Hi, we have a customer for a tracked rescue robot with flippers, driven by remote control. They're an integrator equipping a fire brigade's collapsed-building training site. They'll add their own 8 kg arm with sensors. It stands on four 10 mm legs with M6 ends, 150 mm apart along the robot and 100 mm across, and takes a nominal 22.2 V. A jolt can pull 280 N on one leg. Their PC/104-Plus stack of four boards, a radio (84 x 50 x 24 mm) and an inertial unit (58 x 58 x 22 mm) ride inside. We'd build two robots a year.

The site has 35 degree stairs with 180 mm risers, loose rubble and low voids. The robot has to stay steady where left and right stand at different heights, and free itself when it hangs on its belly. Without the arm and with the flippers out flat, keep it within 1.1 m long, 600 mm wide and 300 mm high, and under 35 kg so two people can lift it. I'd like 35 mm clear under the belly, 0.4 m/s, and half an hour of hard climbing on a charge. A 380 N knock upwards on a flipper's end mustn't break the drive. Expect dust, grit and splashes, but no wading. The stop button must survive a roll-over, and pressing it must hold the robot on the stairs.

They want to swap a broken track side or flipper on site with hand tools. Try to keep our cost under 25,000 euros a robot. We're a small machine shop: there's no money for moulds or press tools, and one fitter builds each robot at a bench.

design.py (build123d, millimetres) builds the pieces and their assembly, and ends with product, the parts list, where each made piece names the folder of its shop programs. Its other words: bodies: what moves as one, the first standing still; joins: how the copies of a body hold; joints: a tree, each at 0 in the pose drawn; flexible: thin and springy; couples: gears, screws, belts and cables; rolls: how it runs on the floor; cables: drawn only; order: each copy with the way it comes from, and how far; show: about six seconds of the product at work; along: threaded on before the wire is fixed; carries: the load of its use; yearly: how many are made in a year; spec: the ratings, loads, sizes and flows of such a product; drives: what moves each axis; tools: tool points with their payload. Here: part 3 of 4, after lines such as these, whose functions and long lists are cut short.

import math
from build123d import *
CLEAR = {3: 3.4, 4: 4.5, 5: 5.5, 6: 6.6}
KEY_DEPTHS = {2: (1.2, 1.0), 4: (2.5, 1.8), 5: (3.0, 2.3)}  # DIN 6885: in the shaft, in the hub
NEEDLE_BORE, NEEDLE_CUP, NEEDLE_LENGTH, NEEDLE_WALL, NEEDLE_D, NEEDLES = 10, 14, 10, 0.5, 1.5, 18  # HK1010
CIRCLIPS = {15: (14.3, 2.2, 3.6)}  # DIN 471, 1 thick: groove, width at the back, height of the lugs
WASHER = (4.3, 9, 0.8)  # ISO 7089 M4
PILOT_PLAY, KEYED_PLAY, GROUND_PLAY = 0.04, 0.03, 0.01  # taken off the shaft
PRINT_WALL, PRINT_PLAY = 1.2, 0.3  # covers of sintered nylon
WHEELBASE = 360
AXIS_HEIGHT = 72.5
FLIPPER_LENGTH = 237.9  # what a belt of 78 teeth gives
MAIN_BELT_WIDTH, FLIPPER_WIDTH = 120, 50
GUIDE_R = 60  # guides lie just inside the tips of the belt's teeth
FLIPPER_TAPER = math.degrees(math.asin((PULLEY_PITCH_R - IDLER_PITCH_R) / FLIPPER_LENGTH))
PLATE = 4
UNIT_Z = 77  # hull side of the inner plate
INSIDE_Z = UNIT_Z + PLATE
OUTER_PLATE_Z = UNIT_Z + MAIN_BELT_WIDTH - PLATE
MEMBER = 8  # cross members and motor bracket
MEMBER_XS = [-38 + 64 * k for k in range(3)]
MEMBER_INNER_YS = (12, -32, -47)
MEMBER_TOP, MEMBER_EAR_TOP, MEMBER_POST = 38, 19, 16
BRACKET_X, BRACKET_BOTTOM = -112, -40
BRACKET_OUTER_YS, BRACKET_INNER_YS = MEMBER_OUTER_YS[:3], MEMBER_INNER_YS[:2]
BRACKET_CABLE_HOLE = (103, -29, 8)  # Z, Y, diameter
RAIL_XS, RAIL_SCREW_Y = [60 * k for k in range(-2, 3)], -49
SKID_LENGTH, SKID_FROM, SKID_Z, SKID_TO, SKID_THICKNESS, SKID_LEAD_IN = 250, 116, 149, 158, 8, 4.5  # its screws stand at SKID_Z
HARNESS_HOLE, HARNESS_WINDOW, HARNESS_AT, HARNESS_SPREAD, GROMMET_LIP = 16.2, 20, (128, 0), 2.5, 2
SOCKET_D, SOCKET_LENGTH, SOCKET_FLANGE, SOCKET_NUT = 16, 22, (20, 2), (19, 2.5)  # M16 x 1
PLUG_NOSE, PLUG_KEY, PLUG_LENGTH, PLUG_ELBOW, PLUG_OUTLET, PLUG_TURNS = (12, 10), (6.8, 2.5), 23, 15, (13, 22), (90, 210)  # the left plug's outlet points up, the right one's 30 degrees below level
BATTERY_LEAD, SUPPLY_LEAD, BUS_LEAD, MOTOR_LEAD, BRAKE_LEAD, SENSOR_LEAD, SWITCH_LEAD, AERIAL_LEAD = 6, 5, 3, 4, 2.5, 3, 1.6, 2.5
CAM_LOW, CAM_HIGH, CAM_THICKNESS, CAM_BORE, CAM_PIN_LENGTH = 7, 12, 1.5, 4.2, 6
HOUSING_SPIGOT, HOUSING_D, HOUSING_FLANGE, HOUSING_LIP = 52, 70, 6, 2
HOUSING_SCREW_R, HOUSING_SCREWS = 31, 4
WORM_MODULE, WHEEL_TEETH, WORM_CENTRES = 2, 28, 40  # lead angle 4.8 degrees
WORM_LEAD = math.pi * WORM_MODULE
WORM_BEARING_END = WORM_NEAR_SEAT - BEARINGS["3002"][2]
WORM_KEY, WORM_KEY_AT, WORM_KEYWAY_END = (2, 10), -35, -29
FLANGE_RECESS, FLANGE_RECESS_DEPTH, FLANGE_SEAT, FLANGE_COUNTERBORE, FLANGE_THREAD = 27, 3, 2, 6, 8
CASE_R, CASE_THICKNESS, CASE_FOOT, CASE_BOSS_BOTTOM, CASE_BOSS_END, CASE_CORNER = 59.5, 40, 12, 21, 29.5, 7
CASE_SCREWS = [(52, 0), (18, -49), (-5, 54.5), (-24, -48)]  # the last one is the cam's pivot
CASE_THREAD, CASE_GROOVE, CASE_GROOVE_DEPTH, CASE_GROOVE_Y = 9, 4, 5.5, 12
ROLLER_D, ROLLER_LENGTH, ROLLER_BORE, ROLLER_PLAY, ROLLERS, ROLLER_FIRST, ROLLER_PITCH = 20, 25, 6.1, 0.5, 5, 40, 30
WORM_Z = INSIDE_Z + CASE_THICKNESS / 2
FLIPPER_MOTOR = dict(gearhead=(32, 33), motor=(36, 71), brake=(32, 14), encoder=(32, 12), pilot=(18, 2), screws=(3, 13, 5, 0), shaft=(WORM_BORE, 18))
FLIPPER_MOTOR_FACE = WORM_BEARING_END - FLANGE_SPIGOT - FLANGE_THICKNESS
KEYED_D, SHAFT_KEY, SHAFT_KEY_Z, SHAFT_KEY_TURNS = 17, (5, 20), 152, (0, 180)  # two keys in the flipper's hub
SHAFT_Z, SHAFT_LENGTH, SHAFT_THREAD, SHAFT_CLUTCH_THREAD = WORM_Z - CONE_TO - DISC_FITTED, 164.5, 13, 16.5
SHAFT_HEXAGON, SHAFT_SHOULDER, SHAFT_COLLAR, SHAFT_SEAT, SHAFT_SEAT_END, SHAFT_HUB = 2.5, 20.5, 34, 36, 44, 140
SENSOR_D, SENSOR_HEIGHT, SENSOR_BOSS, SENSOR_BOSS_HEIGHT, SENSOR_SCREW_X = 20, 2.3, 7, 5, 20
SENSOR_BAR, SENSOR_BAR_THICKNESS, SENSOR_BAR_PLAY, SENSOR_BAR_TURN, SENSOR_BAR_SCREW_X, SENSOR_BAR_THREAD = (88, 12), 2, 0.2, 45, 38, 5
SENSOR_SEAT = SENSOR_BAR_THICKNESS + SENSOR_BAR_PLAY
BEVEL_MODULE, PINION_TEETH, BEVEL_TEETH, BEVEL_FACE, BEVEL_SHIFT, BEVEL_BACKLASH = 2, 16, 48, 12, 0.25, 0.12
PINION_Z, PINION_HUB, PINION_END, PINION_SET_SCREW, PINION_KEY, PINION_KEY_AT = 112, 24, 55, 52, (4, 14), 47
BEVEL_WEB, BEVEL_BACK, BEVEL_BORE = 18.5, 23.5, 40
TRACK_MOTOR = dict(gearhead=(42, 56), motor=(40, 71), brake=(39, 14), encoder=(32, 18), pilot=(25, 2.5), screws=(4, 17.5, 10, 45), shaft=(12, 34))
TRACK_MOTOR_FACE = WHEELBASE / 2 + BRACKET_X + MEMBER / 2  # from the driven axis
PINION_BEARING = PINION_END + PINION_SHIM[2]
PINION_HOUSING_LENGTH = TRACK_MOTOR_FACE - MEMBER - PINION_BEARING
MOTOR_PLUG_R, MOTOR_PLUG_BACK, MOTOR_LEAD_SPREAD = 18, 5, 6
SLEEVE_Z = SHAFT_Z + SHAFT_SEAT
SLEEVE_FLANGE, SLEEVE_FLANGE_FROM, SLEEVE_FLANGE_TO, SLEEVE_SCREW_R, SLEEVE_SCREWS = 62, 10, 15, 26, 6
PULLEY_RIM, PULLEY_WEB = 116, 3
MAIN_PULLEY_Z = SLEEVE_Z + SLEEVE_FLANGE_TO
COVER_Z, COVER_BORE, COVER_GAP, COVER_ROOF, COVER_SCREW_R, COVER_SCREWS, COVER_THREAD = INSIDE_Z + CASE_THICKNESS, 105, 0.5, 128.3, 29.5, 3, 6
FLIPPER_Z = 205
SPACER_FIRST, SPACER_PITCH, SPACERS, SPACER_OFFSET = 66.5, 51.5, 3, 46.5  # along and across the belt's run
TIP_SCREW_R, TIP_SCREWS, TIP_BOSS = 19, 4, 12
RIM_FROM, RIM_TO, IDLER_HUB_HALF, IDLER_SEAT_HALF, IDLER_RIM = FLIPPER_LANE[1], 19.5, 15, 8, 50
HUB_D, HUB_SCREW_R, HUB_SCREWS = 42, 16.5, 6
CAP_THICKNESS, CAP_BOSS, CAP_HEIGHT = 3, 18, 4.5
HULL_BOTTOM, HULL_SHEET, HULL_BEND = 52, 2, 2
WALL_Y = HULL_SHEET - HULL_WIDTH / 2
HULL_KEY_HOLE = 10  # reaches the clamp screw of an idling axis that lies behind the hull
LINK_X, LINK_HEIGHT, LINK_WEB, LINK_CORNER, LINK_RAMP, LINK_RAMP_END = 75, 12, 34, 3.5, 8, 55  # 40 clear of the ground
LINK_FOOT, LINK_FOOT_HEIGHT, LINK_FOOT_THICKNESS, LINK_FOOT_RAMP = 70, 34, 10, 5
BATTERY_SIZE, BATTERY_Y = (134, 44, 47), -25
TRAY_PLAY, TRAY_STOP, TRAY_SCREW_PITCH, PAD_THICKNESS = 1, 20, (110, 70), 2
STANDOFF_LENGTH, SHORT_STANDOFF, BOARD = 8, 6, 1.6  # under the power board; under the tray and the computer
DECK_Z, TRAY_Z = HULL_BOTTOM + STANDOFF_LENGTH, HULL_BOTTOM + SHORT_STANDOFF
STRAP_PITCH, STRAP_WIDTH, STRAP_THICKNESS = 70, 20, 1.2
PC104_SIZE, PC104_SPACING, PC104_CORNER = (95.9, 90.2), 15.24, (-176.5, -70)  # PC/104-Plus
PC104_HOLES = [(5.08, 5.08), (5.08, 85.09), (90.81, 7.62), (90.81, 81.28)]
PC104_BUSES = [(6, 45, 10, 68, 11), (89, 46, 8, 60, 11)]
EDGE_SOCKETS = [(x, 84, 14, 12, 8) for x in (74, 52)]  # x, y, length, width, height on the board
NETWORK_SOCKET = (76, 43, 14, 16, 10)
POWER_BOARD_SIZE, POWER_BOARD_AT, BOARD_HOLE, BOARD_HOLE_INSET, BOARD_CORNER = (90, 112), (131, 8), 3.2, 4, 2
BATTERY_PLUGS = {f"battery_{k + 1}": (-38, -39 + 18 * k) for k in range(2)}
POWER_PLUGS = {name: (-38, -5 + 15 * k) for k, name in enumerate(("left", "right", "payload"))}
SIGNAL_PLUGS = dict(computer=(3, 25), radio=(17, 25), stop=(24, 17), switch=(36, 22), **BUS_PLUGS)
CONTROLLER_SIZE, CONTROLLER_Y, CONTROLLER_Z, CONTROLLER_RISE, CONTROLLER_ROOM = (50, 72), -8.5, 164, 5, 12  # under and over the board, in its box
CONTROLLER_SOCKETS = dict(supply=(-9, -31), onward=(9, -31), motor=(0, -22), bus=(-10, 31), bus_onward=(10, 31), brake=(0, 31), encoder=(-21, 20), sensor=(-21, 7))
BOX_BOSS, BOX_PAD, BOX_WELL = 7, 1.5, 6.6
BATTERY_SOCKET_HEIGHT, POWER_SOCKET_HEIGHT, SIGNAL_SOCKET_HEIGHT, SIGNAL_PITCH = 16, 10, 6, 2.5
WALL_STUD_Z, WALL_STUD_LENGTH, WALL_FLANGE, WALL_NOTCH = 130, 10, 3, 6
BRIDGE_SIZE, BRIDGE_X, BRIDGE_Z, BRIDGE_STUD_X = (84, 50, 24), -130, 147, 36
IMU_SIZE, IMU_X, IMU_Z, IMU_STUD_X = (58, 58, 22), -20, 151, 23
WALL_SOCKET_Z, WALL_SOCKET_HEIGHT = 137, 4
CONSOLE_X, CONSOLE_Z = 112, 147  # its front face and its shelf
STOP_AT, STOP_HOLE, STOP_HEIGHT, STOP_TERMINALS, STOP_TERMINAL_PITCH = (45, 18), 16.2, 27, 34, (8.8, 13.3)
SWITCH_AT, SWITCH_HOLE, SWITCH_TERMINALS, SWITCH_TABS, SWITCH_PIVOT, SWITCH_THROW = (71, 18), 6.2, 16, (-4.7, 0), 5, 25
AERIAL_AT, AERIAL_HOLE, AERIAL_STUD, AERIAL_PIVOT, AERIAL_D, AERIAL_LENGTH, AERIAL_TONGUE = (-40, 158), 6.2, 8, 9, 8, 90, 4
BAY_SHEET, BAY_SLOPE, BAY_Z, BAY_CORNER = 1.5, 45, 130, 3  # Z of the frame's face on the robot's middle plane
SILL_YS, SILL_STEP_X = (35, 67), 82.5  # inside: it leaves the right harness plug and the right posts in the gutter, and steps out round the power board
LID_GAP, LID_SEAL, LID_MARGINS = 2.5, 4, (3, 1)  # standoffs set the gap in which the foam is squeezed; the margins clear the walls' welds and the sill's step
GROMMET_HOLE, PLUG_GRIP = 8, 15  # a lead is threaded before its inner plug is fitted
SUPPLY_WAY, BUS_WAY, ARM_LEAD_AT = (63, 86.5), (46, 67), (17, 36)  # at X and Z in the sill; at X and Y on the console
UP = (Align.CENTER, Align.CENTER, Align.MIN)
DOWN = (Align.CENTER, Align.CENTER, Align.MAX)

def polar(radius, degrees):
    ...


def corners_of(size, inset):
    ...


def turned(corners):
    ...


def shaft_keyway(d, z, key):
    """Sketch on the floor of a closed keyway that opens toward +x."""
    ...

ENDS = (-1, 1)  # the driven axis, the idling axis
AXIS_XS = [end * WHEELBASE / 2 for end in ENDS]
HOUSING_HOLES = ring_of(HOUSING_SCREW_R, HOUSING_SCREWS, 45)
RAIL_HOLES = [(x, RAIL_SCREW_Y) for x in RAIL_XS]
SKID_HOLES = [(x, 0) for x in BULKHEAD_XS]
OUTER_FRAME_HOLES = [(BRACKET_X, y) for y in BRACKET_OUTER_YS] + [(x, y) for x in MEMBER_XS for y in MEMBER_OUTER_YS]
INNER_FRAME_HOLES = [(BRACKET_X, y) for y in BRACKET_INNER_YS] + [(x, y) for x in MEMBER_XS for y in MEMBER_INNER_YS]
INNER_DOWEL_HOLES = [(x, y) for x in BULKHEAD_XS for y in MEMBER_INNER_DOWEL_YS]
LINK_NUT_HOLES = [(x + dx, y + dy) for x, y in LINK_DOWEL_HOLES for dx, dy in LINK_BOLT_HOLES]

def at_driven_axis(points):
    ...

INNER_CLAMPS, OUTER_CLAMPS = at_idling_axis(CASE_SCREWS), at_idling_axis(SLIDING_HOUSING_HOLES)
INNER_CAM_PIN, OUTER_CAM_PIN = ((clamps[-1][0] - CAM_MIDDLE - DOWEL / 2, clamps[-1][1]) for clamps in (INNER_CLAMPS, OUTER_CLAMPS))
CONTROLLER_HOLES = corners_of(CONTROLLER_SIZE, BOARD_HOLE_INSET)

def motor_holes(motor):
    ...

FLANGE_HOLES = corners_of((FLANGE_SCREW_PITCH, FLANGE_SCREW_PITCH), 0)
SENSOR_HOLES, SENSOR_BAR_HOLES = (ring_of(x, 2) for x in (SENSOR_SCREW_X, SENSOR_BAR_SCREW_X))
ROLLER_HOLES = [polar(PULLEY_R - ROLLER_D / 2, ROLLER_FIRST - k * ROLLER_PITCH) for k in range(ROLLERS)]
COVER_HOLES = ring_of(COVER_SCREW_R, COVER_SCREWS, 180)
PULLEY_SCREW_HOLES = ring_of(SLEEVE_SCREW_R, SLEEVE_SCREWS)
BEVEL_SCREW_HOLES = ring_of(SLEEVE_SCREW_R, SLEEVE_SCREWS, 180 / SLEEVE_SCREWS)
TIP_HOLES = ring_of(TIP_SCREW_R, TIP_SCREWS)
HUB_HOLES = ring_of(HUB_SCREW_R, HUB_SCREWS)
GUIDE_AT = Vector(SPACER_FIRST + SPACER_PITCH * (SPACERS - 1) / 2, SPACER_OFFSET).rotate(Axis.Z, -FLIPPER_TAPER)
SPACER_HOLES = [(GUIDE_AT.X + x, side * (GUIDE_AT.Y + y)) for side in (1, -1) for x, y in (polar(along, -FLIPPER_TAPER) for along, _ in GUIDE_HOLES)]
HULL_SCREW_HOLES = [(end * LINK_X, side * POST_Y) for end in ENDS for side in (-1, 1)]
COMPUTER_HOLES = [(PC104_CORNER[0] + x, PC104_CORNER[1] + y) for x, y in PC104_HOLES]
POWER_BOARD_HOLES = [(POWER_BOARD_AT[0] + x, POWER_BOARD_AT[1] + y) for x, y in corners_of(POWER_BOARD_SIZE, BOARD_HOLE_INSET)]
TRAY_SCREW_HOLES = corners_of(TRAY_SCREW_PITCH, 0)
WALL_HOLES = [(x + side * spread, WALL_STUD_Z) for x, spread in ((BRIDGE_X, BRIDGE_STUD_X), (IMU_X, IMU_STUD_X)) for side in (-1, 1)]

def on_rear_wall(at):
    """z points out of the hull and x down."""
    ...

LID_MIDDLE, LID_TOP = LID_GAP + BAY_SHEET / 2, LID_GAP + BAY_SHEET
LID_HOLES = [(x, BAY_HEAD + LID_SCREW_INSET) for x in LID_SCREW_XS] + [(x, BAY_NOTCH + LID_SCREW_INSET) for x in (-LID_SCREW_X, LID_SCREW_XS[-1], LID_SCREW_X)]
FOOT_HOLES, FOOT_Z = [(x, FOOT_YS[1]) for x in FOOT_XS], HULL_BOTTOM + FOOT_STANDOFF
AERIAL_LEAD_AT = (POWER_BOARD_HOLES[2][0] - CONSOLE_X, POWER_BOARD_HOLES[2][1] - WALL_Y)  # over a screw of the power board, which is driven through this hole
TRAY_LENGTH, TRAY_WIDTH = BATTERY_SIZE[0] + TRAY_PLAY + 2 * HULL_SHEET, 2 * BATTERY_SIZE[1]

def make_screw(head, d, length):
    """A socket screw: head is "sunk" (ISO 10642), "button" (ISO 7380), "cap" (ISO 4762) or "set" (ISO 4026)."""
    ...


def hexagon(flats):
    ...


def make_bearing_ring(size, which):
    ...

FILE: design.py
def make_needles():
    middle, room = (NEEDLE_BORE + NEEDLE_D) / 2, NEEDLE_LENGTH - 2 * NEEDLE_WALL
    with BuildPart() as needles:
        Cylinder(middle + 0.25 * NEEDLE_D, room - 0.2)  # the cage
        Hole(middle - 0.2 * NEEDLE_D)
        with PolarLocations(middle, NEEDLES):
            Cylinder(NEEDLE_D / 2 - 0.01, room - 1.2)
    return needles.part


def make_circlip(d):
    groove, back, lug = CIRCLIPS[d]
    with BuildPart() as clip:
        with BuildSketch():
            with Locations((0, 0.2 * back)):
                Circle(groove / 2 + 0.8 * back)
            with Locations((0, -0.3 * groove)):
                Rectangle(10.1, groove, align=(Align.CENTER, Align.MAX))
            Circle(groove / 2 + lug, mode=Mode.INTERSECT)
            Circle(groove / 2, mode=Mode.SUBTRACT)
            Rectangle(3.3, 2 * groove, align=(Align.CENTER, Align.MAX), mode=Mode.SUBTRACT)
            with Locations(*[(side * 3.35, 2.3 - lug - groove / 2) for side in (-1, 1)]):
                Circle(0.85, mode=Mode.SUBTRACT)
        extrude(amount=1)
    return clip.part


MOTOR_PARTS = ("gearhead", "motor", "brake", "encoder")


def motor_length(motor):
    return sum(motor[part][1] for part in MOTOR_PARTS)


def make_gearmotor(motor):
    """Planetary gearhead, motor, holding brake and encoder behind z = 0, with the socket for their three leads on +x."""
    with BuildPart() as case:
        z = 0
        for part in MOTOR_PARTS:
            d, length = motor[part]
            revolve(turned([(0, z), (d, z, 0.5), (d, z - length, 0.5), (0, z - length)]), Axis.Z)
            z -= length
        with Locations((MOTOR_PLUG_R, 0, z + MOTOR_PLUG_BACK)):
            Box(8, 3.4 * MOTOR_LEAD_SPREAD, 8, align=(Align.MAX, Align.CENTER, Align.CENTER))
        Cylinder((motor["pilot"][0] - PILOT_PLAY) / 2, motor["pilot"][1], align=UP)
        Hole(motor["shaft"][0] / 2 + 0.1, 10)
        with Locations((0, 0, -9)):
            Cylinder(motor["shaft"][0] / 2 + 1.1, 2.1, mode=Mode.SUBTRACT)
        with Locations(*motor_holes(motor)):
            Hole(motor["screws"][0] / 2, motor["screws"][2])
    return case.part


def make_motor_shaft(motor, key, key_at):
    d, length = motor["shaft"]
    with BuildPart() as shaft:
        revolve(turned([(0, -10), (d + 2, -10), (d + 2, -8), (d - 0.02, -8), (d - 0.02, length, 0.5), (0, length)]), Axis.Z)
        extrude(shaft_keyway(d, key_at, key), amount=key[0], mode=Mode.SUBTRACT)
    return shaft.part


def make_track_motor_shaft():
    return make_motor_shaft(TRACK_MOTOR, PINION_KEY, TRACK_MOTOR_FACE - PINION_KEY_AT)


def make_flipper_motor_shaft():
    return make_motor_shaft(FLIPPER_MOTOR, WORM_KEY, WORM_KEY_AT - FLIPPER_MOTOR_FACE)


def make_angle_sensor():
    with BuildPart() as sensor:
        with BuildSketch():
            Circle(SENSOR_D / 2)
            SlotCenterToCenter(2 * SENSOR_SCREW_X, SENSOR_BOSS + 1)
        extrude(amount=SENSOR_HEIGHT)
        with Locations(*SENSOR_HOLES):
            Cylinder(SENSOR_BOSS / 2, SENSOR_BOSS_HEIGHT, align=UP)
            Hole(3 / 2)
    return sensor.part


def make_grommet(hole, bore, panel):
    with BuildPart() as grommet:
        revolve(turned([(bore, GROMMET_LIP, 0.4), (hole + 5, GROMMET_LIP, 0.8), (hole + 5, 0), (hole, 0), (hole, -panel), (hole + 2, -panel),
                        (hole - 1, -panel - GROMMET_LIP), (bore, -panel - GROMMET_LIP, 0.4)]), Axis.Z)
    return grommet.part


def make_battery():
    with BuildPart() as battery:
        Box(*BATTERY_SIZE, align=UP)
        fillet(battery.edges().filter_by(Axis.X), 2)
    return battery.part


def make_battery_strap():  # a closed loop, without its overlap
    width, height = TRAY_WIDTH, HULL_SHEET + PAD_THICKNESS + BATTERY_SIZE[2]
    with BuildPart() as strap:
        with BuildSketch(Plane.YZ):
            with Locations((0, height / 2)):
                RectangleRounded(width + 2 * STRAP_THICKNESS, height + 2 * STRAP_THICKNESS, 0.5 + STRAP_THICKNESS)
                RectangleRounded(width, height, 0.5, mode=Mode.SUBTRACT)
        extrude(amount=STRAP_WIDTH / 2, both=True)
    return strap.part


def make_computer_board(parts, tails=True):
    """A PC/104-Plus module with its two bus connectors; parts are (x, y, length, width, height). The lowest of a stack has no tails."""
    with BuildPart() as board:
        Box(*PC104_SIZE, BOARD, align=Align.MIN)
        for x, y, length, width, height in PC104_BUSES + parts:
            with Locations((x, y, BOARD)):
                Box(length, width, height, align=UP)
        for x, y, length, width, height in PC104_BUSES if tails else []:
            with Locations((x, y, 0)):
                Box(length - 3, width - 3, PC104_SPACING - height, align=DOWN)  # pins, as far as the connector below
        with Locations(*PC104_HOLES):
            Hole(BOARD_HOLE / 2)
    return board.part


def make_stack_spacer():
    with BuildPart() as spacer:
        extrude(hexagon(4.8), amount=PC104_SPACING)
        Cylinder(1.5, 6, align=DOWN)
        with Locations((0, 0, PC104_SPACING)):
            Hole(1.5, 7)
    return spacer.part


def make_wall_unit(size, stud_x, height):
    """A closed case with two fixing lugs in its lower corners, and a socket housing on its front."""
    with BuildPart() as case:
        with BuildSketch():
            RectangleRounded(*size[:2], 5)
        extrude(amount=size[2])
        chamfer(case.edges().group_by(Axis.Z)[-1], 1.5)
        with Locations((0, WALL_SOCKET_Z - height, size[2])):
            Box(size[0] / 2, 10, WALL_SOCKET_HEIGHT, align=UP)
        with Locations(*[(side * (stud_x + WALL_NOTCH), WALL_STUD_Z - height - WALL_NOTCH, WALL_FLANGE) for side in (-1, 1)]):
            Box(4 * WALL_NOTCH, 4 * WALL_NOTCH, size[2], align=UP, mode=Mode.SUBTRACT)
        with Locations(*[(side * stud_x, WALL_STUD_Z - height) for side in (-1, 1)]):
            Hole(CLEAR[3] / 2)
    return case.part


def make_stop_button_body():
    with BuildPart() as body:
        revolve(turned([(0, -9.5), (16, -9.5), (16, 0), (20, 0), (20, 5, 1), (13.4, 5), (13.4, 0), (0, 0)]), Axis.Z)
    return body.part


def make_stop_button_head():
    with BuildPart() as head:
        with Locations((0, 0, STOP_HEIGHT)):
            Cylinder(15, 14, align=DOWN)
        fillet(head.edges().group_by(Axis.Z)[-1], 7)
        with Locations((0, 0, 4.2)):
            Cylinder(6.6, 10, align=UP)
    return head.part


def make_stop_button_nut():
    with BuildPart() as nut:
        with Locations((0, 0, -HULL_SHEET - 2)):
            Cylinder(10, 4)
            with PolarLocations(10, 12):
                Hole(1)
            Hole(8)
    return nut.part


def make_stop_button_contacts():
    with BuildPart() as contacts:
        with Locations((0, 0, -9.5)):
            Box(20, 20, 6, align=DOWN)
            Box(17.3, 17.8, 18.5, align=DOWN)
        with Locations((0, 0, -STOP_TERMINALS)):
            with GridLocations(*STOP_TERMINAL_PITCH, 2, 2):
                Box(2.8, 0.5, 6, align=UP)
    return contacts.part


def make_main_switch():
    with BuildPart() as switch:
        revolve(turned([(0, -HULL_SHEET), (6, -HULL_SHEET), (6, 7, 0.4), (4.4, 7), (4.4, 2.5), (0, 2.5)]), Axis.Z)
        with Locations((0, 0, -HULL_SHEET)):
            Box(13.2, 7.9, 9.8, align=DOWN)
        with Locations(*[(x, 0, -SWITCH_TERMINALS) for x in SWITCH_TABS]):
            Box(0.8, 2, 4.2, align=UP)
    return switch.part


def make_main_switch_lever():
    with BuildPart() as lever:
        revolve(turned([(0, 0), (2, 0), (3, 12.5, 0.8), (0, 12.5)]), Axis.Z)
        Sphere(2.15)
    return lever.part


def make_aerial_base():
    """A threaded bush for the wall, and the fork of the knuckle."""
    with BuildPart() as base:
        revolve(turned([(0, -AERIAL_STUD), (6, -AERIAL_STUD, 0.4), (6, 0), (12, 0), (12, AERIAL_PIVOT + AERIAL_D / 2, 2), (0, AERIAL_PIVOT + AERIAL_D / 2)]), Axis.Z)
        with Locations((0, 0, AERIAL_PIVOT)):
            Box(2 * AERIAL_D, AERIAL_TONGUE + 0.06, AERIAL_D + 0.06, mode=Mode.SUBTRACT)
            Cylinder(1.53, 2 * AERIAL_D, rotation=(90, 0, 0), mode=Mode.SUBTRACT)
    return base.part


def make_aerial_whip():
    """Along +x from its pivot."""
    with BuildPart() as whip:
        with BuildSketch(Plane.XZ):
            SlotCenterPoint((AERIAL_D / 2, 0), (0, 0), AERIAL_D)
        extrude(amount=AERIAL_TONGUE / 2, both=True)
        Cylinder(1.5, 10, rotation=(90, 0, 0))
        with BuildSketch(Plane.YZ.offset(AERIAL_D)):
            Circle(AERIAL_D / 2 + 0.2)
        extrude(amount=AERIAL_LENGTH - AERIAL_D, taper=0.7)
        fillet(whip.edges().group_by(Axis.X)[-1], 2)
    return whip.part


# ================================================================ Places
def frame(origin, x_dir, z_dir):
    return Plane(origin, x_dir=x_dir, z_dir=z_dir).location


def spread(places, points, z=0.0, flip=False):
    """At each place, a location on each point, at height z; flipped, its z axis points inward."""
    return [place * Pos(x, y, z) * Rot(180 * flip, 0, 0) for place in places for x, y in points]


def stacked(places, z, flip=False):
    return spread(places, [(0, 0)], z, flip)


def keyed(places, d, z, key):
    return [place * frame((d / 2 - KEY_DEPTHS[key[0]][0], 0, z), (0, 0, 1), (1, 0, 0)) for place in places]


UNITS = [Pos(0, 0, AXIS_HEIGHT) * Rot(0, 0, turn) * Rot(90, 0, 0) for turn in (0, 180)]  # left, right
AXES = [unit * Pos(end * WHEELBASE / 2, 0) * Rot(0, 0, 90 - 90 * end) for unit in UNITS for end in ENDS]  # x points away from the robot
DRIVEN_AXES = AXES[::2]
SENSOR_BARS = [unit * Pos(end * WHEELBASE / 2, 0, INSIDE_Z + SENSOR_SEAT) * Rot(0, 0, end * SENSOR_BAR_TURN) for unit in UNITS for end in ENDS]
ROLLER_PINS = [unit * Pos(end * (WHEELBASE / 2 + x), y, INSIDE_Z) for unit in UNITS for end in ENDS for x, y in ROLLER_HOLES]
BELT_ROLLERS = stacked(ROLLER_PINS, CASE_FOOT + ROLLER_PLAY / 2)
GEAR_COVERS = spread(UNITS, [(AXIS_XS[0], 0)], COVER_Z)
CONES = [axis * Pos(0, 0, WORM_Z) * Rot(turn, 0, 0) for axis in AXES for turn in (0, 180)]  # outer, inner
KEY_SIDES = [axis * Rot(0, 0, turn) for axis in AXES for turn in SHAFT_KEY_TURNS]
WORMS = [unit * frame((end * WHEELBASE / 2, WORM_CENTRES, WORM_Z), (0, 1, 0), (end, 0, 0)) for unit in UNITS for end in ENDS]
FLIPPER_MOTORS = [unit * frame((end * (WHEELBASE / 2 + FLIPPER_MOTOR_FACE), WORM_CENTRES, WORM_Z), (0, 0, 1), (end, 0, 0)) for unit in UNITS for end in ENDS]
PINIONS = [unit * frame((AXIS_XS[0], 0, PINION_Z), (0, 0, 1), (1, 0, 0)) for unit in UNITS]
TRACK_MOTORS = [unit * frame((AXIS_XS[0] + TRACK_MOTOR_FACE, 0, PINION_Z), (0, 0, 1), (-1, 0, 0)) for unit in UNITS]
BRACKETS = [unit * frame((BRACKET_X, 0, INSIDE_Z), (0, 0, 1), (-1, 0, 0)) for unit in UNITS]
MEMBERS = [unit * frame((x, 0, INSIDE_Z), (0, 0, 1), (-1, 0, 0)) for unit in UNITS for x in MEMBER_XS]
CONTROLLERS = spread(MEMBERS, [(CONTROLLER_Z - INSIDE_Z, CONTROLLER_Y)], MEMBER / 2 + CONTROLLER_RISE)
LOWER_SKIDS, UPPER_SKIDS = ([unit * frame((0, way * GUIDE_R, SKID_Z), (1, 0, 0), (0, way, 0)) for unit in UNITS] for way in (-1, 1))
RAILS = [unit * place for unit in UNITS for place in (Pos(0, 0, INSIDE_Z) * Rot(0, 180, 0), Pos(0, 0, OUTER_PLATE_Z))]
FLIPPERS = stacked(AXES, FLIPPER_Z)

FLIPPER_MIDDLES = stacked(FLIPPERS, FLIPPER_WIDTH / 2)
TIPS = spread(FLIPPER_MIDDLES, [(FLIPPER_LENGTH, 0)])
TIP_FACES = [tip * Rot(turn, 0, 0) * Pos(0, 0, FLIPPER_WIDTH / 2) for tip in TIPS for turn in (180, 0)]  # inner, outer
GUIDES = [middle * Pos(GUIDE_AT.X, side * GUIDE_AT.Y) * Rot(0, 0, 90 - side * (90 + FLIPPER_TAPER)) for middle in FLIPPER_MIDDLES for side in (1, -1)]
HOUSINGS = stacked(AXES, OUTER_PLATE_Z + PLATE, flip=True) + FLIPPERS
FIXED_HOUSINGS, SLIDING_HOUSINGS = HOUSINGS[:4:2] + FLIPPERS, HOUSINGS[1:4:2]
CLAMPS = [spread([unit], holes, z, flip) for unit in UNITS for holes, z, flip in ((INNER_CLAMPS, UNIT_Z, True), (OUTER_CLAMPS, OUTER_PLATE_Z + PLATE, False))]
CAM_PINS = [place for unit in UNITS for place in spread([unit], [INNER_CAM_PIN], INSIDE_Z, flip=True) + spread([unit], [OUTER_CAM_PIN], OUTER_PLATE_Z)]
WALL = frame((0, WALL_Y, 0), (-1, 0, 0), (0, 1, 0))  # inside the left wall, z into the hull
WALL_STUDS = spread([WALL], [(-x, z) for x, z in WALL_HOLES])
CONSOLE = Pos(CONSOLE_X, WALL_Y, CONSOLE_Z)
STOP, SWITCH, AERIAL = CONSOLE * Pos(*STOP_AT), CONSOLE * Pos(*SWITCH_AT), on_rear_wall(AERIAL_AT)
TRAY = Pos(0, BATTERY_Y, TRAY_Z)
HERE = [Location()]
BAY = Pos(0, 0, BAY_Z) * Rot(-BAY_SLOPE, 0, 0)  # the frame's face, y down the slope
LID = BAY * Pos(0, 0, LID_GAP)
LID_SCREW_PLACES = spread([BAY], LID_HOLES, LID_TOP) + spread(HERE, FOOT_HOLES, FOOT_Z + BAY_SHEET)
SILL = frame((0, SILL_YS[0] + BAY_SHEET, 0), (-1, 0, 0), (0, 1, 0))  # z into the gutter
SOCKETS = [socket * Rot(0, 0, turn) for socket, turn in zip(spread(UNITS, [HARNESS_AT], UNIT_Z), PLUG_TURNS)]
PLUGS = stacked(SOCKETS, -SOCKET_FLANGE[1])
STACK_ZS = [TRAY_Z + k * (BOARD + PC104_SPACING) for k in range(4)]
BEARING_PLACES = {  # name: size, places
    "Case bearing": ("6004", stacked(AXES, SHAFT_Z + SHAFT_COLLAR, flip=True)),
    "Sleeve bearing": ("6804", stacked(AXES, SLEEVE_Z)),
    "Main bearing": ("6807", stacked(HOUSINGS, HOUSING_LIP)),
    "Hub bearing": ("6805", FLIPPER_MIDDLES),
    "Pinion bearing": ("6901", stacked(PINIONS, PINION_BEARING)),
    "Worm neck bearing": ("3002", stacked(WORMS, WORM_BEARING_END)),
    "Tip bearing": ("608", stacked(TIP_FACES, IDLER_HUB_HALF - FLIPPER_WIDTH / 2, flip=True)),
}
GROMMET_PLACES = {  # name: hole, bore, panel, places; they close every way into the bay
    "Supply grommet": (GROMMET_HOLE, SUPPLY_LEAD, BAY_SHEET, [SILL * Pos(-SUPPLY_WAY[0], SUPPLY_WAY[1])]),
    "Bus grommet": (GROMMET_HOLE, BUS_LEAD, BAY_SHEET, [SILL * Pos(-BUS_WAY[0], BUS_WAY[1])]),
    "Aerial grommet": (GROMMET_HOLE, AERIAL_LEAD, HULL_SHEET, [CONSOLE * Pos(*AERIAL_LEAD_AT)]),
    "Blind grommet": (HULL_KEY_HOLE, 0, HULL_SHEET, [CONSOLE * Pos(*ARM_LEAD_AT), WALL * Pos(-INNER_CLAMPS[2][0], AXIS_HEIGHT + INNER_CLAMPS[2][1])]),  # the way for the arm's lead; the key hole
    "Harness grommet": (HARNESS_WINDOW, PLUG_GRIP, HULL_SHEET, [WALL * Pos(-HARNESS_AT[0], AXIS_HEIGHT + HARNESS_AT[1])]),
}
SCREW_PLACES = {  # name: head, diameter, length, places
    "Outer frame screw": ("sunk", 3, 12, spread(UNITS, OUTER_FRAME_HOLES, OUTER_PLATE_Z + PLATE)),
    "Inner frame screw": ("sunk", 3, 12, spread(UNITS, INNER_FRAME_HOLES, UNIT_Z, flip=True)),
    "Rail screw": ("sunk", 4, 12, spread(RAILS, RAIL_HOLES, PLATE)),
    "Case screw": ("sunk", 4, 12, spread(UNITS, at_driven_axis(CASE_SCREWS), UNIT_Z, flip=True)),
    "Slide screw": ("button", 4, 12, [place for clamps in CLAMPS for place in stacked(clamps[:-1], WASHER[2]) + stacked(clamps[-1:], CAM_THICKNESS)]),
    "Cover screw": ("button", 3, 6, spread(GEAR_COVERS, COVER_HOLES, PRINT_WALL)),
    "Housing screw": ("sunk", 3, 10, spread(FIXED_HOUSINGS, HOUSING_HOLES, flip=True)),
    "Skid screw": ("sunk", 4, 16, spread(LOWER_SKIDS + UPPER_SKIDS, SKID_HOLES)),
    "Sensor screw": ("sunk", 3, 6, spread(SENSOR_BARS, SENSOR_HOLES + SENSOR_BAR_HOLES, -SENSOR_BAR_THICKNESS, flip=True)),
    "Flange screw": ("cap", 3, 12, spread(FLIPPER_MOTORS, FLANGE_HOLES, flip=True)),
    "Flipper motor screw": ("cap", 3, 6, spread(FLIPPER_MOTORS, motor_holes(FLIPPER_MOTOR), FLANGE_SEAT)),
    "Track motor screw": ("cap", 4, 25, spread(TRACK_MOTORS, motor_holes(TRACK_MOTOR), MEMBER + PINION_HOUSING_LENGTH)),
    "Pinion set screw": ("set", 3, 4, stacked(keyed(PINIONS, TRACK_MOTOR["shaft"][0], PINION_SET_SCREW, PINION_KEY), PINION_KEY[0] + 4)),  # bears on the key
    "Pulley screw": ("cap", 4, 8, spread(AXES, PULLEY_SCREW_HOLES, MAIN_PULLEY_Z + PULLEY_WEB)),
    "Bevel screw": ("cap", 4, 10, spread(DRIVEN_AXES, BEVEL_SCREW_HOLES, PINION_Z + BEVEL_WEB, flip=True)),
    "Controller screw": ("cap", 3, 16, spread(CONTROLLERS, CONTROLLER_HOLES, BOARD + BOX_PAD)),
    "Inner spacer screw": ("sunk", 3, 12, spread(FLIPPERS, SPACER_HOLES, flip=True)),
    "Outer spacer screw": ("sunk", 3, 12, spread(FLIPPERS, SPACER_HOLES, FLIPPER_WIDTH)),
    "Tip screw": ("button", 3, 8, spread(TIP_FACES, TIP_HOLES)),
    "Hub screw": ("button", 4, 12, spread(FLIPPERS, HUB_HOLES, FLIPPER_WIDTH + CAP_THICKNESS)),
    "Shaft end screw": ("button", 6, 16, stacked(FLIPPERS, FLIPPER_WIDTH + CAP_HEIGHT)),
    "Link bolt": ("cap", 6, 20, spread(UNITS, LINK_NUT_HOLES, UNIT_Z - LINK_FOOT_THICKNESS, flip=True)),
    "Hull screw": ("sunk", 6, 20, spread(HERE, HULL_SCREW_HOLES, HULL_BOTTOM - LINK_HEIGHT, flip=True)),
    "Tray screw": ("sunk", 3, 6, spread([TRAY], TRAY_SCREW_HOLES, HULL_SHEET)),
    "Board screw": ("button", 3, 6, spread(HERE, POWER_BOARD_HOLES, DECK_Z + BOARD) + spread(HERE, COMPUTER_HOLES, STACK_ZS[-1] + BOARD)),
    "Lid screw": ("button", 3, 6, LID_SCREW_PLACES),
}


def placed(piece, places):
    return [place * piece for place in places]


def screws(name):
    head, d, length, places = SCREW_PLACES[name]
    return placed(make_screw(head, d, length), places)


def grommets(name):
    *size, places = GROMMET_PLACES[name]
    return placed(make_grommet(*size), places)


def rings(name, which):
    size, places = BEARING_PLACES[name]
    return placed(make_bearing_ring(size, which), places)


# ================================================================ Cables
def point(place, *at):
    return (place * Pos(*at)).position


def numbers(vector):
    return [round(value, 3) + 0.0 for value in vector]


def way(place, *direction):
    return numbers(point(place, *direction) - place.position)


def cable(d, colour, corners):
    """A cable in straight runs between its corners, with bends of three diameters' radius."""
    corners = [Vector(corner) for corner in corners]
    runs = [(end - start).normalized() for start, end in zip(corners, corners[1:])]
    stations = [(corners[0], runs[0])]
    for corner, before, after in zip(corners[1:], runs, runs[1:]):
        reach = 3 * d * math.tan(math.radians(before.get_angle(after)) / 2)
        stations += [(corner - before * reach, before), (corner + after * reach, after)]
    stations.append((corners[-1], runs[-1]))
    stations = [station for station, following in zip(stations, stations[1:]) if (station[0] - following[0]).length > 0.3] + stations[-1:]
    return {"d": d, "finish": f"{colour} rubber", "through": [["frame", numbers(at), numbers(run)] for at, run in stations]}


def controller_socket(board, name, stand_off):
    """In the unit: a corner in line with a controller's socket, and the socket's mouth."""
    x, y = CONTROLLER_SOCKETS[name]
    mouth = MEMBER / 2 + CONTROLLER_RISE + BOARD + (POWER_SOCKET_HEIGHT if name in ("supply", "onward", "motor") else SIGNAL_SOCKET_HEIGHT)
    return [Vector(MEMBER_XS[board] - offset, CONTROLLER_Y + y, CONTROLLER_Z + x) for offset in (stand_off, mouth)]


def power_socket(name, rise, aside=0.0):
    """A socket's mouth on the power board, and a corner above it."""
    kinds = ((BATTERY_PLUGS, BATTERY_SOCKET_HEIGHT), (POWER_PLUGS, POWER_SOCKET_HEIGHT), (SIGNAL_PLUGS, SIGNAL_SOCKET_HEIGHT))
    at, height = next((plugs[name], height) for plugs, height in kinds if name in plugs)
    return [Vector(POWER_BOARD_AT[0] + at[0] + aside, POWER_BOARD_AT[1] + at[1], DECK_Z + BOARD + height + above) for above in (0, rise)]


def computer_socket(board, socket, reach):
    x, y, _, width, height = EDGE_SOCKETS[socket]
    return [Vector(PC104_CORNER[0] + x, PC104_CORNER[1] + y + width / 2 + out, STACK_ZS[board] + BOARD + height / 2) for out in (0, reach)]


def wall_socket(x, size, reach):
    return [Vector(x, WALL_Y + size[2] + WALL_SOCKET_HEIGHT + out, WALL_SOCKET_Z) for out in (reach, 0)]


SUPPLY_RUN_Z, BUS_RUN_Y = 122, MEMBER_TOP + 6  # through the cross members' windows, and over their tops


def unit_cables(unit):
    """Inside a track unit: supply and bus from its socket and from board to board, and the leads of motors, brakes, encoders and angle sensors."""
    (x, y), back = HARNESS_AT, UNIT_Z + SOCKET_LENGTH
    supply, bus, supply_x, bus_x = controller_socket(2, "supply", 41), controller_socket(2, "bus", 36), x + HARNESS_SPREAD, x - HARNESS_SPREAD
    runs = [(SUPPLY_LEAD, "red", [(supply_x, y, back), (supply_x, y, SUPPLY_RUN_Z), (supply_x, supply[0].Y, SUPPLY_RUN_Z), (supply[0].X, supply[0].Y, SUPPLY_RUN_Z)] + supply),
            (BUS_LEAD, "blue", [(bus_x, y, back), (bus_x, y, PINION_Z), (bus[0].X + 8, y, PINION_Z), (bus[0].X, bus[0].Y, 132)] + bus)]
    for board in (0, 1):
        arriving, leaving = controller_socket(board, "supply", 41), controller_socket(board + 1, "onward", 50)
        runs.append((SUPPLY_LEAD, "red", leaving[::-1] + [(corner.X, corner.Y, SUPPLY_RUN_Z) for corner in (leaving[0], arriving[0])] + arriving))
        arriving, leaving = controller_socket(board, "bus", 35), controller_socket(board + 1, "bus_onward", 36)
        runs.append((BUS_LEAD, "blue", leaving[::-1] + [(corner.X, BUS_RUN_Y, leaving[0].Z) for corner in (leaving[0], arriving[0])] + arriving))
    for board, end in enumerate(ENDS):
        x, z = end * (WHEELBASE / 2 + FLIPPER_MOTOR_FACE - motor_length(FLIPPER_MOTOR) + MOTOR_PLUG_BACK), WORM_Z + MOTOR_PLUG_R
        socket, y = controller_socket(board, "motor", 46), WORM_CENTRES + MOTOR_LEAD_SPREAD
        runs.append((MOTOR_LEAD, "black", [(x, y, z), (x, y, z + 13), (socket[0].X, y, z + 13), (socket[0].X, 5, socket[0].Z)] + socket))
        for d, colour, name, y, stand_off, rise in ((BRAKE_LEAD, "white", "brake", WORM_CENTRES, 40, 13), (SENSOR_LEAD, "grey", "encoder", WORM_CENTRES - MOTOR_LEAD_SPREAD, 36, 10)):
            socket = controller_socket(board, name, stand_off)
            runs.append((d, colour, [(x, y, z), (x, y, z + rise), (socket[0].X, y, z + rise)] + socket))
        socket, z = controller_socket(board, "sensor", 35), INSIDE_Z + SENSOR_SEAT + SENSOR_HEIGHT / 2
        x, passage_z, passage_y = ((-133, *BRACKET_CABLE_HOLE[:2]), (108, 103, -33))[board]
        leaving = [(end * (WHEELBASE / 2 - back), y, z) for back, y in (polar(SENSOR_D / 2, 35), (SENSOR_D, CASE_GROOVE_Y))]
        runs.append((SENSOR_LEAD, "grey", leaving + [(x, CASE_GROOVE_Y, z), (x, passage_y, z), (x, passage_y, passage_z), (socket[0].X, passage_y, passage_z),
                                                     (socket[0].X, -24, socket[0].Z)] + socket))
    x, z = AXIS_XS[0] + TRACK_MOTOR_FACE + motor_length(TRACK_MOTOR) - MOTOR_PLUG_BACK, PINION_Z + MOTOR_PLUG_R
    for d, colour, name, side, stand_off, rise in ((MOTOR_LEAD, "black", "motor", -1, 42, 11), (BRAKE_LEAD, "white", "brake", 0, 44, 18), (SENSOR_LEAD, "grey", "encoder", 1, 38, 4)):
        runs.append((d, colour, [(x, side * MOTOR_LEAD_SPREAD, z + above) for above in (0, rise)] + controller_socket(2, name, stand_off)))
    return [cable(d, colour, [point(unit, *corner) for corner in corners]) for d, colour, corners in runs]


def harness():
    """Supply and bus from the power board to the plug of each track unit."""
    def outlet(plug, across, along, reach):
        return [point(plug, PLUG_OUTLET[1] + out, across * HARNESS_SPREAD, along * HARNESS_SPREAD - PLUG_ELBOW) for out in (0, reach)]

    def through_sill(start, at, inside):
        return [(-20, start.Y, start.Z), (at[0], start.Y, at[1]), (at[0], inside, at[1])]

    left, right = PLUGS
    supply, bus = outlet(right, 0, -1, 6), outlet(right, 0, 1, 6)
    return [cable(SUPPLY_LEAD, "red", outlet(left, 1, 0, 16) + power_socket("left", 39)[::-1]),
            cable(BUS_LEAD, "blue", outlet(left, -1, 0, 12) + power_socket("bus_left", 26)[::-1]),
            cable(SUPPLY_LEAD, "red", supply + through_sill(supply[1], SUPPLY_WAY, 18) + power_socket("right", 15)[::-1]),
            cable(BUS_LEAD, "blue", bus + through_sill(bus[1], BUS_WAY, 24) + [(72, 25, BUS_WAY[1]), (86, 25, 81), (106, 27, 81)] + power_socket("bus_right", 13)[::-1])]


def body_cables():
    cables = []
    for name in BATTERY_PLUGS:
        socket = power_socket(name, 20)
        cables.append(cable(BATTERY_LEAD, "red", [(BATTERY_SIZE[0] / 2, socket[1].Y, socket[1].Z)] + socket[::-1]))
    for name, terminals in (("stop", [point(STOP, x, y, -STOP_TERMINALS) for x, y in corners_of(STOP_TERMINAL_PITCH, 0)]),
                            ("switch", [point(SWITCH, x, 0, -SWITCH_TERMINALS) for x in SWITCH_TABS])):
        for pin, terminal in enumerate(terminals):
            cables.append(cable(SWITCH_LEAD, "yellow", power_socket(name, 20, SIGNAL_PITCH * (pin - (len(terminals) - 1) / 2)) + [terminal - Vector(0, 0, 12), terminal]))
    start, socket = power_socket("computer", 19), computer_socket(0, 1, 12)
    cables.append(cable(4, "red", start + [(112, 37, start[1].Z), (96, 25, 91), (50, 25, 94), (-60, socket[1].Y, 58), (-100, socket[1].Y, 58)] + socket[::-1]))
    start, socket = power_socket("bus_computer", 25), computer_socket(1, 0, 10)
    cables.append(cable(BUS_LEAD, "blue", start + [(96, 24, 98), (20, 24, 99), (-80, socket[1].Y, socket[1].Z)] + socket[::-1]))
    socket, lane = wall_socket(BRIDGE_X - 10, BRIDGE_SIZE, 13), BRIDGE_X + BRIDGE_SIZE[0] / 2 + 4  # between the bridge and the arm's leg
    cables.append(cable(3, "red", power_socket("radio", 26) + [(112, -25, 120), (100, -66, 115), (-62, -66, 115), (lane, -66, 130), (lane, -10, 130), (socket[0].X, -10, 130)] + socket))
    x, y, height = PC104_CORNER[0] + NETWORK_SOCKET[0], PC104_CORNER[1] + NETWORK_SOCKET[1], NETWORK_SOCKET[4]
    socket = wall_socket(BRIDGE_X, BRIDGE_SIZE, y - WALL_Y - BRIDGE_SIZE[2] - WALL_SOCKET_HEIGHT)
    cables.append(cable(4.5, "grey", [(x, y, STACK_ZS[3] + BOARD + height), (x, y, WALL_SOCKET_Z)] + socket))
    start, socket = computer_socket(0, 0, 10), wall_socket(IMU_X, IMU_SIZE, 18)
    cables.append(cable(3, "black", start + [(-LINK_X, start[1].Y, start[1].Z), (-LINK_X, socket[0].Y, socket[0].Z)] + socket))
    socket, z = wall_socket(BRIDGE_X + 10, BRIDGE_SIZE, 9), AERIAL_AT[1]
    start = [point(AERIAL, 0, 0, -AERIAL_STUD)] + [point(CONSOLE, *AERIAL_LEAD_AT, height) for height in (z - CONSOLE_Z, -14)]
    cables.append(cable(AERIAL_LEAD, "brown", start + [(start[2].X, -26, start[2].Z), (130, -26, start[2].Z), (100, -67, 119.5), (-58, -67, 119.5), (lane, -67, z), (lane, socket[0].Y, z), (socket[0].X, socket[0].Y, z)] + socket))
    return cables


# ================================================================ Bodies, joints and order of assembly
SIDES = ["left", "right"]
CORNERS = ["left front", "left rear", "right rear", "right front"]  # as AXES; each side's first is driven
TRACK_DRUMS = ["left track", "left idler", "right track", "right idler"]
BEVEL_RATIO = BEVEL_TEETH // PINION_TEETH


def of(k, *names, each=1):
    """The copies that belong to the kth unit, axis or flipper."""
    return [f"{name}-{k * each + n + 1}" for name in names for n in range(each)]


def both_rings(k, name):
    return of(k, f"{name} inner ring", f"{name} outer ring")


def case_at(k):
    return of(k // 2, "Worm case" if k % 2 else "Mirrored worm case")[0]


def housing_at(k):
    return of(k // 2, "Sliding housing" if k % 2 else "Bearing housing")[0]


def hinge(name, on, place, axis, **more):
    return {"name": name, "type": "hinge", "on": on, "moves": name, "at": numbers(place.position), "axis": axis, **more}


def moving_bodies():
    bodies = {}
    for k, corner in enumerate(CORNERS):
        bodies[TRACK_DRUMS[k]] = (of(k, "Drive sleeve", "Main pulley", "Root pulley", "Sleeve key", "Sleeve bearing outer ring", "Hub bearing outer ring", "Main bearing inner ring")
                                  + of(k + 4, "Main bearing inner ring") + of(k, "Pulley screw", each=SLEEVE_SCREWS))
        bodies[f"{corner} flipper"] = (
            of(k, "Flipper shaft", "Worm wheel", "Wheel shim", "Clutch spring", "Clutch screw", "Sensor magnet", "Case bearing inner ring", "Sleeve bearing inner ring", "Hub bearing inner ring",
               "Flipper hub", "Hub cap", "Shaft end screw", "Flipper inner plate", "Flipper outer plate", "Tip axle", "Flipper belt")
            + of(k + 2, "Bearing housing") + of(k + 4, "Main bearing outer ring") + of(k + 2, "Housing screw", each=HOUSING_SCREWS)
            + of(k, "Flipper guide", "Axle carrier", "Tip bearing inner ring", "Clutch cone", "Hub key", "Hub dowel", each=2)
            + of(k, "Flipper spacer", "Inner spacer screw", "Outer spacer screw", each=2 * SPACERS)
            + of(k, "Tip screw", each=2 * TIP_SCREWS) + of(k, "Hub screw", each=HUB_SCREWS))
        bodies[f"{corner} tip"] = of(k, "Tip idler") + of(k, "Tip bearing outer ring", each=2)
        bodies[f"{corner} worm"] = of(k, "Worm", "Worm key", "Worm shim", "Worm circlip", "Flipper motor shaft", "Worm end bearing needles", "Worm neck bearing inner ring")
    for u, side in enumerate(SIDES):
        bodies[f"{side} track"] += of(u, "Bevel wheel", "Bevel shim") + of(u, "Bevel screw", each=SLEEVE_SCREWS)
        bodies[f"{side} pinion"] = of(u, "Bevel pinion", "Pinion key", "Pinion set screw", "Pinion shim", "Pinion bearing inner ring", "Track motor shaft")
    return {**bodies, **{f"roller {n + 1}": of(n, "Belt roller") for n in range(len(BELT_ROLLERS))}}


def all_joins():
    joins = [["Hull pan-1", "Hull side-1", "weld"], ["Hull pan-1", "Hull equipment side-1", "weld"], ["Battery pad-1", "Battery tray-1", "glue"]]
    joins += [of(n, other, "Controller lid") + ["glue"] for n in range(len(CONTROLLERS)) for other in ("Controller seal", "Controller tray")]
    joins += [[copy, "Hull pan-1", "press"] for copy in of(0, "Standoff", "Foot standoff", "Arm post", each=4) + of(0, "Short standoff", each=8)]
    joins += [[strap, held, "tie"] for strap in of(0, "Battery strap", each=2) for held in of(0, "Battery", each=2) + ["Battery tray-1"]]
    joins += [[stud, "Hull equipment side-1", "press"] for stud in of(0, "Wall stud", each=len(WALL_HOLES))]
    # The bay's seams are TIG-welded tight all round, in short runs, and dressed flush along the sill, before the hull's right side goes on
    joins += [of(0, piece, other) + ["weld"] for piece, others in (("Bay sill", ["Hull pan"]), ("Bay frame", ["Hull pan", "Hull equipment side", "Bay sill"]),
                                                                   ("Switch console", ["Hull pan", "Hull equipment side", "Bay frame"])) for other in others]
    joins += [[standoff, "Bay frame-1", "press"] for standoff in of(0, "Lid standoff", each=len(LID_HOLES))] + [[piece, "Bay lid-1", "glue"] for piece in of(0, "Bay seal", "Lamp window")]
    joins += [[grommet, panel, "snap"] for panel, pair in (("Bay sill-1", ("Supply grommet-1", "Bus grommet-1")), ("Switch console-1", ("Aerial grommet-1", "Blind grommet-1")),
                                                           ("Hull equipment side-1", ("Blind grommet-2", "Harness grommet-1"))) for grommet in pair]
    for u in range(2):
        inner, outer, bracket = of(u, "Inner side plate", "Outer side plate", "Motor bracket")
        bulkheads, cam_pins = [bracket] + of(u, "Cross member", each=len(MEMBER_XS)), of(u, "Cam pin", each=2)
        joins += [[copy, inner, "press"] for copy in of(u, "Link nut", each=len(LINK_NUT_HOLES)) + of(u, "Link dowel", each=2) + cam_pins[:1]] + [[cam_pins[1], outer, "press"]]
        joins += [[dowel, bulkheads[n // 2], "press"] for n, dowel in enumerate(of(u, "Inner frame dowel", each=len(INNER_DOWEL_HOLES)))]
        joins += [[dowel, bulkhead, "press"] for dowel, bulkhead in zip(of(u, "Outer frame dowel", each=2), (bracket, bulkheads[-1]))]
        joins += [of(u, "Bracket grommet") + [bracket, "snap"], of(u, "Pinion bearing outer ring", "Pinion housing") + ["press"]]
    for k in range(4):
        joins += [of(k, "Sensor magnet", "Clutch screw") + ["glue"], of(k, "Worm circlip", "Worm") + ["snap"]]
        joins += [[pin, case_at(k), "press"] for pin in of(k, "Roller pin", each=ROLLERS)]
        joins += [[dowel, seat, "press"] for name, seat in (("Case dowel", case_at(k)), ("Hub dowel", of(k, "Flipper hub")[0])) for dowel in of(k, name, each=2)]
        # The rings that are not listed are sliding fits, so that worm, shaft and flipper come out without a press
        joins += [[ring, case_at(k), "press"] for ring in of(k, "Case bearing outer ring", "Worm end bearing cup")]
        joins += [of(k, ring, seat) + ["press"] for ring, seat in (("Sleeve bearing outer ring", "Drive sleeve"), ("Main bearing inner ring", "Drive sleeve"),
                                                                   ("Hub bearing outer ring", "Root pulley"), ("Worm neck bearing inner ring", "Worm"))]
        joins += [of(k, "Main bearing outer ring") + [housing_at(k), "press"], of(k + 4, "Main bearing outer ring") + of(k + 2, "Bearing housing") + ["press"]]
        joins += [[ring, of(k, "Tip idler")[0], "press"] for ring in of(k, "Tip bearing outer ring", each=2)]
    return joins

def all_joints():
    joints = []
    for k, corner in enumerate(CORNERS):
        joints += [hinge(TRACK_DRUMS[k], "frame", AXES[k], [0, -1, 0]),
                   hinge(f"{corner} flipper", "frame", AXES[k], [0, 1 if "front" in corner else -1, 0]),  # positive lifts the tip
                   hinge(f"{corner} tip", f"{corner} flipper", TIPS[k], [0, -1, 0]),
                   hinge(f"{corner} worm", "frame", WORMS[k], way(WORMS[k], 0, 0, 1))]
    joints += [hinge(f"{side} pinion", "frame", pinion, way(pinion, 0, 0, 1)) for side, pinion in zip(SIDES, PINIONS)]
    joints += [hinge(f"roller {n + 1}", "frame", roller, [0, -1, 0]) for n, roller in enumerate(BELT_ROLLERS)]
    joints += [hinge("main switch", "frame", SWITCH * Pos(0, 0, SWITCH_PIVOT), way(SWITCH, 0, 1, 0), range=[0, SWITCH_THROW]),
               hinge("aerial", "frame", AERIAL * Pos(0, 0, AERIAL_PIVOT), way(AERIAL, 0, -1, 0), range=[0, 180], holds_by=["Aerial base-1", "Aerial whip-1"])]
    return joints + [{"name": "stop button", "type": "slide", "on": "frame", "moves": "stop button", "at": numbers(point(STOP, 0, 0, STOP_HEIGHT)), "axis": way(STOP, 0, 0, -1), "range": [0, 4]}]


def all_couples():
    couples = []
    for u, side in enumerate(SIDES):
        couples += [{"follows": f"{side} pinion", "drive": f"{side} track", "ratio": (2 * u - 1) * BEVEL_RATIO, "between": of(u, "Bevel pinion", "Bevel wheel")},
                    {"follows": f"{side} idler", "drive": f"{side} track", "between": of(u, "Main pulley", each=2)[::-1], "belt": of(u, "Main belt")[0]}]
    for k, corner in enumerate(CORNERS):
        couples += [{"follows": f"{corner} worm", "drive": f"{corner} flipper", "ratio": WHEEL_TEETH, "between": of(k, "Worm", "Worm wheel")},
                    {"follows": f"{corner} tip", "drive": TRACK_DRUMS[k], "between": of(k, "Tip idler", "Root pulley"), "belt": of(k, "Flipper belt")[0]}]
    return couples


def put(copies, coming=None, travel=20, **more):
    copies = [copies] if isinstance(copies, str) else copies
    return {"put": copies, **({"from": coming, "travel": travel} if coming else {}), **more}


def group(name, steps, coming, travel, **more):
    """Built aside, then put in as one."""
    return [{"group": name, "steps": steps}, put(f"@{name}", coming, travel, **more)]


def worm_drive_steps(k):
    out, back, ahead, behind = way(AXES[k], 0, 0, 1), way(AXES[k], 0, 0, -1), way(WORMS[k], 0, 0, 1), way(WORMS[k], 0, 0, -1)
    worm = [put(of(k, "Worm")), put(both_rings(k, "Worm neck bearing"), behind), put(of(k, "Worm shim"), behind), put(of(k, "Worm circlip"), behind)]
    motor = [put(of(k, "Flipper motor", "Flipper motor shaft")), put(of(k, "Motor flange"), ahead, 30), put(of(k, "Flipper motor screw", each=4), ahead, 30),
             put(of(k, "Worm key"), way(WORMS[k], 1, 0, 0), 4)]
    sensor = [put(of(k, "Sensor bar")), put(of(k, "Angle sensor"), out), put(of(2 * k, "Sensor screw", each=2), back)]
    return [put(case_at(k)), put(of(k, "Worm end bearing cup", "Worm end bearing needles"), behind, 70), put(both_rings(k, "Case bearing"), out), put(of(k, "Flipper shaft"), out, 45),
            *[put(copy, back, 40) for copy in of(k, "Wheel shim") + of(2 * k, "Clutch cone") + of(k, "Worm wheel") + of(2 * k + 1, "Clutch cone") + of(k, "Clutch spring", "Clutch screw")],
            put(of(k, "Sensor magnet"), back),
            *group(f"{CORNERS[k]} worm and bearing", worm, behind, 70, lead=WORM_LEAD, at=numbers(WORMS[k].position)),
            *group(f"{CORNERS[k]} flipper motor", motor, behind, 25), put(of(k, "Flange screw", each=4), behind, 145),
            *group(f"{CORNERS[k]} sensor", sensor, back, 20), put(of(2 * k + 1, "Sensor screw", each=2) + of(k, "Case dowel", each=2), back),
            put(of(k, "Belt roller", each=ROLLERS), out, 40), put(of(k, "Roller pin", each=ROLLERS), out, 45)]


def clamp_steps(n, coming):
    return [put(of(n, "Slide washer", each=3) + of(n, "Tension cam"), coming), put(of(n, "Slide screw", each=4), coming)]


def track_unit_steps(u):
    unit, side, axes = UNITS[u], SIDES[u], (2 * u, 2 * u + 1)
    out, back, up, down, ahead, behind = (way(unit, *direction) for direction in ((0, 0, 1), (0, 0, -1), (0, 1, 0), (0, -1, 0), (1, 0, 0), (-1, 0, 0)))
    frame_screws = of(u, "Inner frame screw", each=len(INNER_FRAME_HOLES))
    steps = [put(of(u, "Inner side plate")), put(of(u, "Link nut", each=len(LINK_NUT_HOLES)), out),
             put(of(u, "Link dowel", each=2) + of(2 * u, "Cam pin") + of(u, "Harness socket"), back, 30), put(of(u, "Socket nut"), out, 30)]
    for k, fastening in zip(axes, ([put(of(u, "Case screw", each=len(CASE_SCREWS)), back)], clamp_steps(2 * u, back))):
        steps += group(f"{CORNERS[k]} worm drive", worm_drive_steps(k), out, 30) + fastening
    motor = [put(of(u, "Motor bracket")), put(of(u, "Bracket grommet"), behind), put(of(u, "Track motor", "Track motor shaft"), ahead, 40),
             *group(f"{side} pinion bearing", [put(of(u, "Pinion housing")), put(both_rings(u, "Pinion bearing"), behind)], behind, 35),
             put(of(u, "Track motor screw", each=4) + of(u, "Pinion shim"), behind, 40), put(of(u, "Pinion key"), out), put(of(u, "Bevel pinion"), behind, 30),
             put(of(u, "Pinion set screw"), out), put(of(u, "Gear cover"), path=[way(unit, *move) for move in ((-4.3, 0, 0), (0, 0, 2.4), (-30, 0, 0))])]
    steps += group(f"{side} track motor", motor, out, 180) + [put(frame_screws[:len(BRACKET_INNER_YS)], back), put(of(u, "Cover screw", each=COVER_SCREWS), out)]
    for n in range(3 * u, 3 * u + 3):
        member = [put(of(n, "Cross member")), *[put(copy, behind) for copy in of(n, "Controller tray", "Motor controller", "Controller lid")],
                  put(of(n, "Controller screw", each=4), behind, 30)]
        first = len(BRACKET_INNER_YS) + (n % 3) * len(MEMBER_INNER_YS)
        steps += group(f"member {n + 1}", member, down, 130) + [put(frame_screws[first:first + len(MEMBER_INNER_YS)], back)]
    steps += [put(of(u, "Controller seal", each=3), behind, 10)]  # once the leads are plugged in
    steps += [put(of(u, "Inner frame dowel", each=len(INNER_DOWEL_HOLES)), back), put(of(u, "Outer frame dowel", each=2), out),
              put(of(2 * u, "Guide rail"), down, 30), put(of(2 * u, "Rail screw", each=len(RAIL_XS)), back),
              put(of(u, "Lower skid"), down), put(of(u, "Skid screw", each=len(SKID_HOLES)), down), put(of(u, "Upper skid"), up), put(of(u + 2, "Skid screw", each=len(SKID_HOLES)), up),
              put(of(u, "Main belt"), out, 185)]  # slack, before the pulleys
    for k in axes:
        drum = [put(of(k, "Drive sleeve")), put(both_rings(k, "Sleeve bearing"), back), put(of(k, "Main pulley"), out, 110), put(of(k, "Pulley screw", each=SLEEVE_SCREWS), out, 90)]
        if k % 2 == 0:
            drum += [put(of(u, "Bevel shim"), back), put(of(u, "Bevel wheel"), back), put(of(u, "Bevel screw", each=SLEEVE_SCREWS), back)]
        steps += group(f"{CORNERS[k]} drum", drum, out, 140)
    plate = [put(of(u, "Outer side plate")), put([housing_at(k) for k in axes], back), put(of(u, "Housing screw", each=HOUSING_SCREWS) + of(2 * u + 1, "Cam pin"), out),
             *clamp_steps(2 * u + 1, out), *[put(both_rings(k, "Main bearing"), back) for k in axes],
             put(of(2 * u + 1, "Guide rail"), down, 30), put(of(2 * u + 1, "Rail screw", each=len(RAIL_XS)), out)]
    return steps + [*group(f"{side} outer plate", plate, out, 80), put(of(u, "Outer frame screw", each=len(OUTER_FRAME_HOLES)), out),
                    *[put(of(k, "Sleeve key"), way(AXES[k], 1, 0, 0), 10) for k in axes], *[put(of(n, "Hub key"), way(KEY_SIDES[n], 1, 0, 0), 10) for n in range(4 * u, 4 * u + 4)]]


def flipper_steps(k):
    out, back, corner = way(AXES[k], 0, 0, 1), way(AXES[k], 0, 0, -1), CORNERS[k]
    tip = [put(of(k, "Tip axle")), put(both_rings(2 * k, "Tip bearing"), back), put(of(k, "Tip idler"), out, 50), put(both_rings(2 * k + 1, "Tip bearing"), out)]
    outer = [put(of(k, "Flipper outer plate")), put(of(k, "Flipper hub") + of(2 * k + 1, "Axle carrier"), back), put(of(k, "Hub dowel", each=2), out),
             put(of(k, "Hub cap"), out), put(of(k, "Hub screw", each=HUB_SCREWS) + of(2 * k + 1, "Tip screw", each=TIP_SCREWS), out)]
    return [put(of(k, "Flipper inner plate")), put(of(k + 2, "Bearing housing") + of(2 * k, "Axle carrier") + of(k, "Flipper spacer", each=2 * SPACERS), out),
            put(of(k + 2, "Housing screw", each=HOUSING_SCREWS) + of(2 * k, "Tip screw", each=TIP_SCREWS) + of(k, "Inner spacer screw", each=2 * SPACERS), back),
            put(both_rings(k + 4, "Main bearing"), out), put(of(k, "Flipper belt"), out, 55),
            put(of(k, "Flipper guide", each=2), out, 50), *group(f"{corner} idler", tip, out, 50),
            *group(f"{corner} root pulley", [put(of(k, "Root pulley")), put(both_rings(k, "Hub bearing"), out)], out, 50),
            *group(f"{corner} outer plate", outer, out, 30), put(of(k, "Outer spacer screw", each=2 * SPACERS), out)]
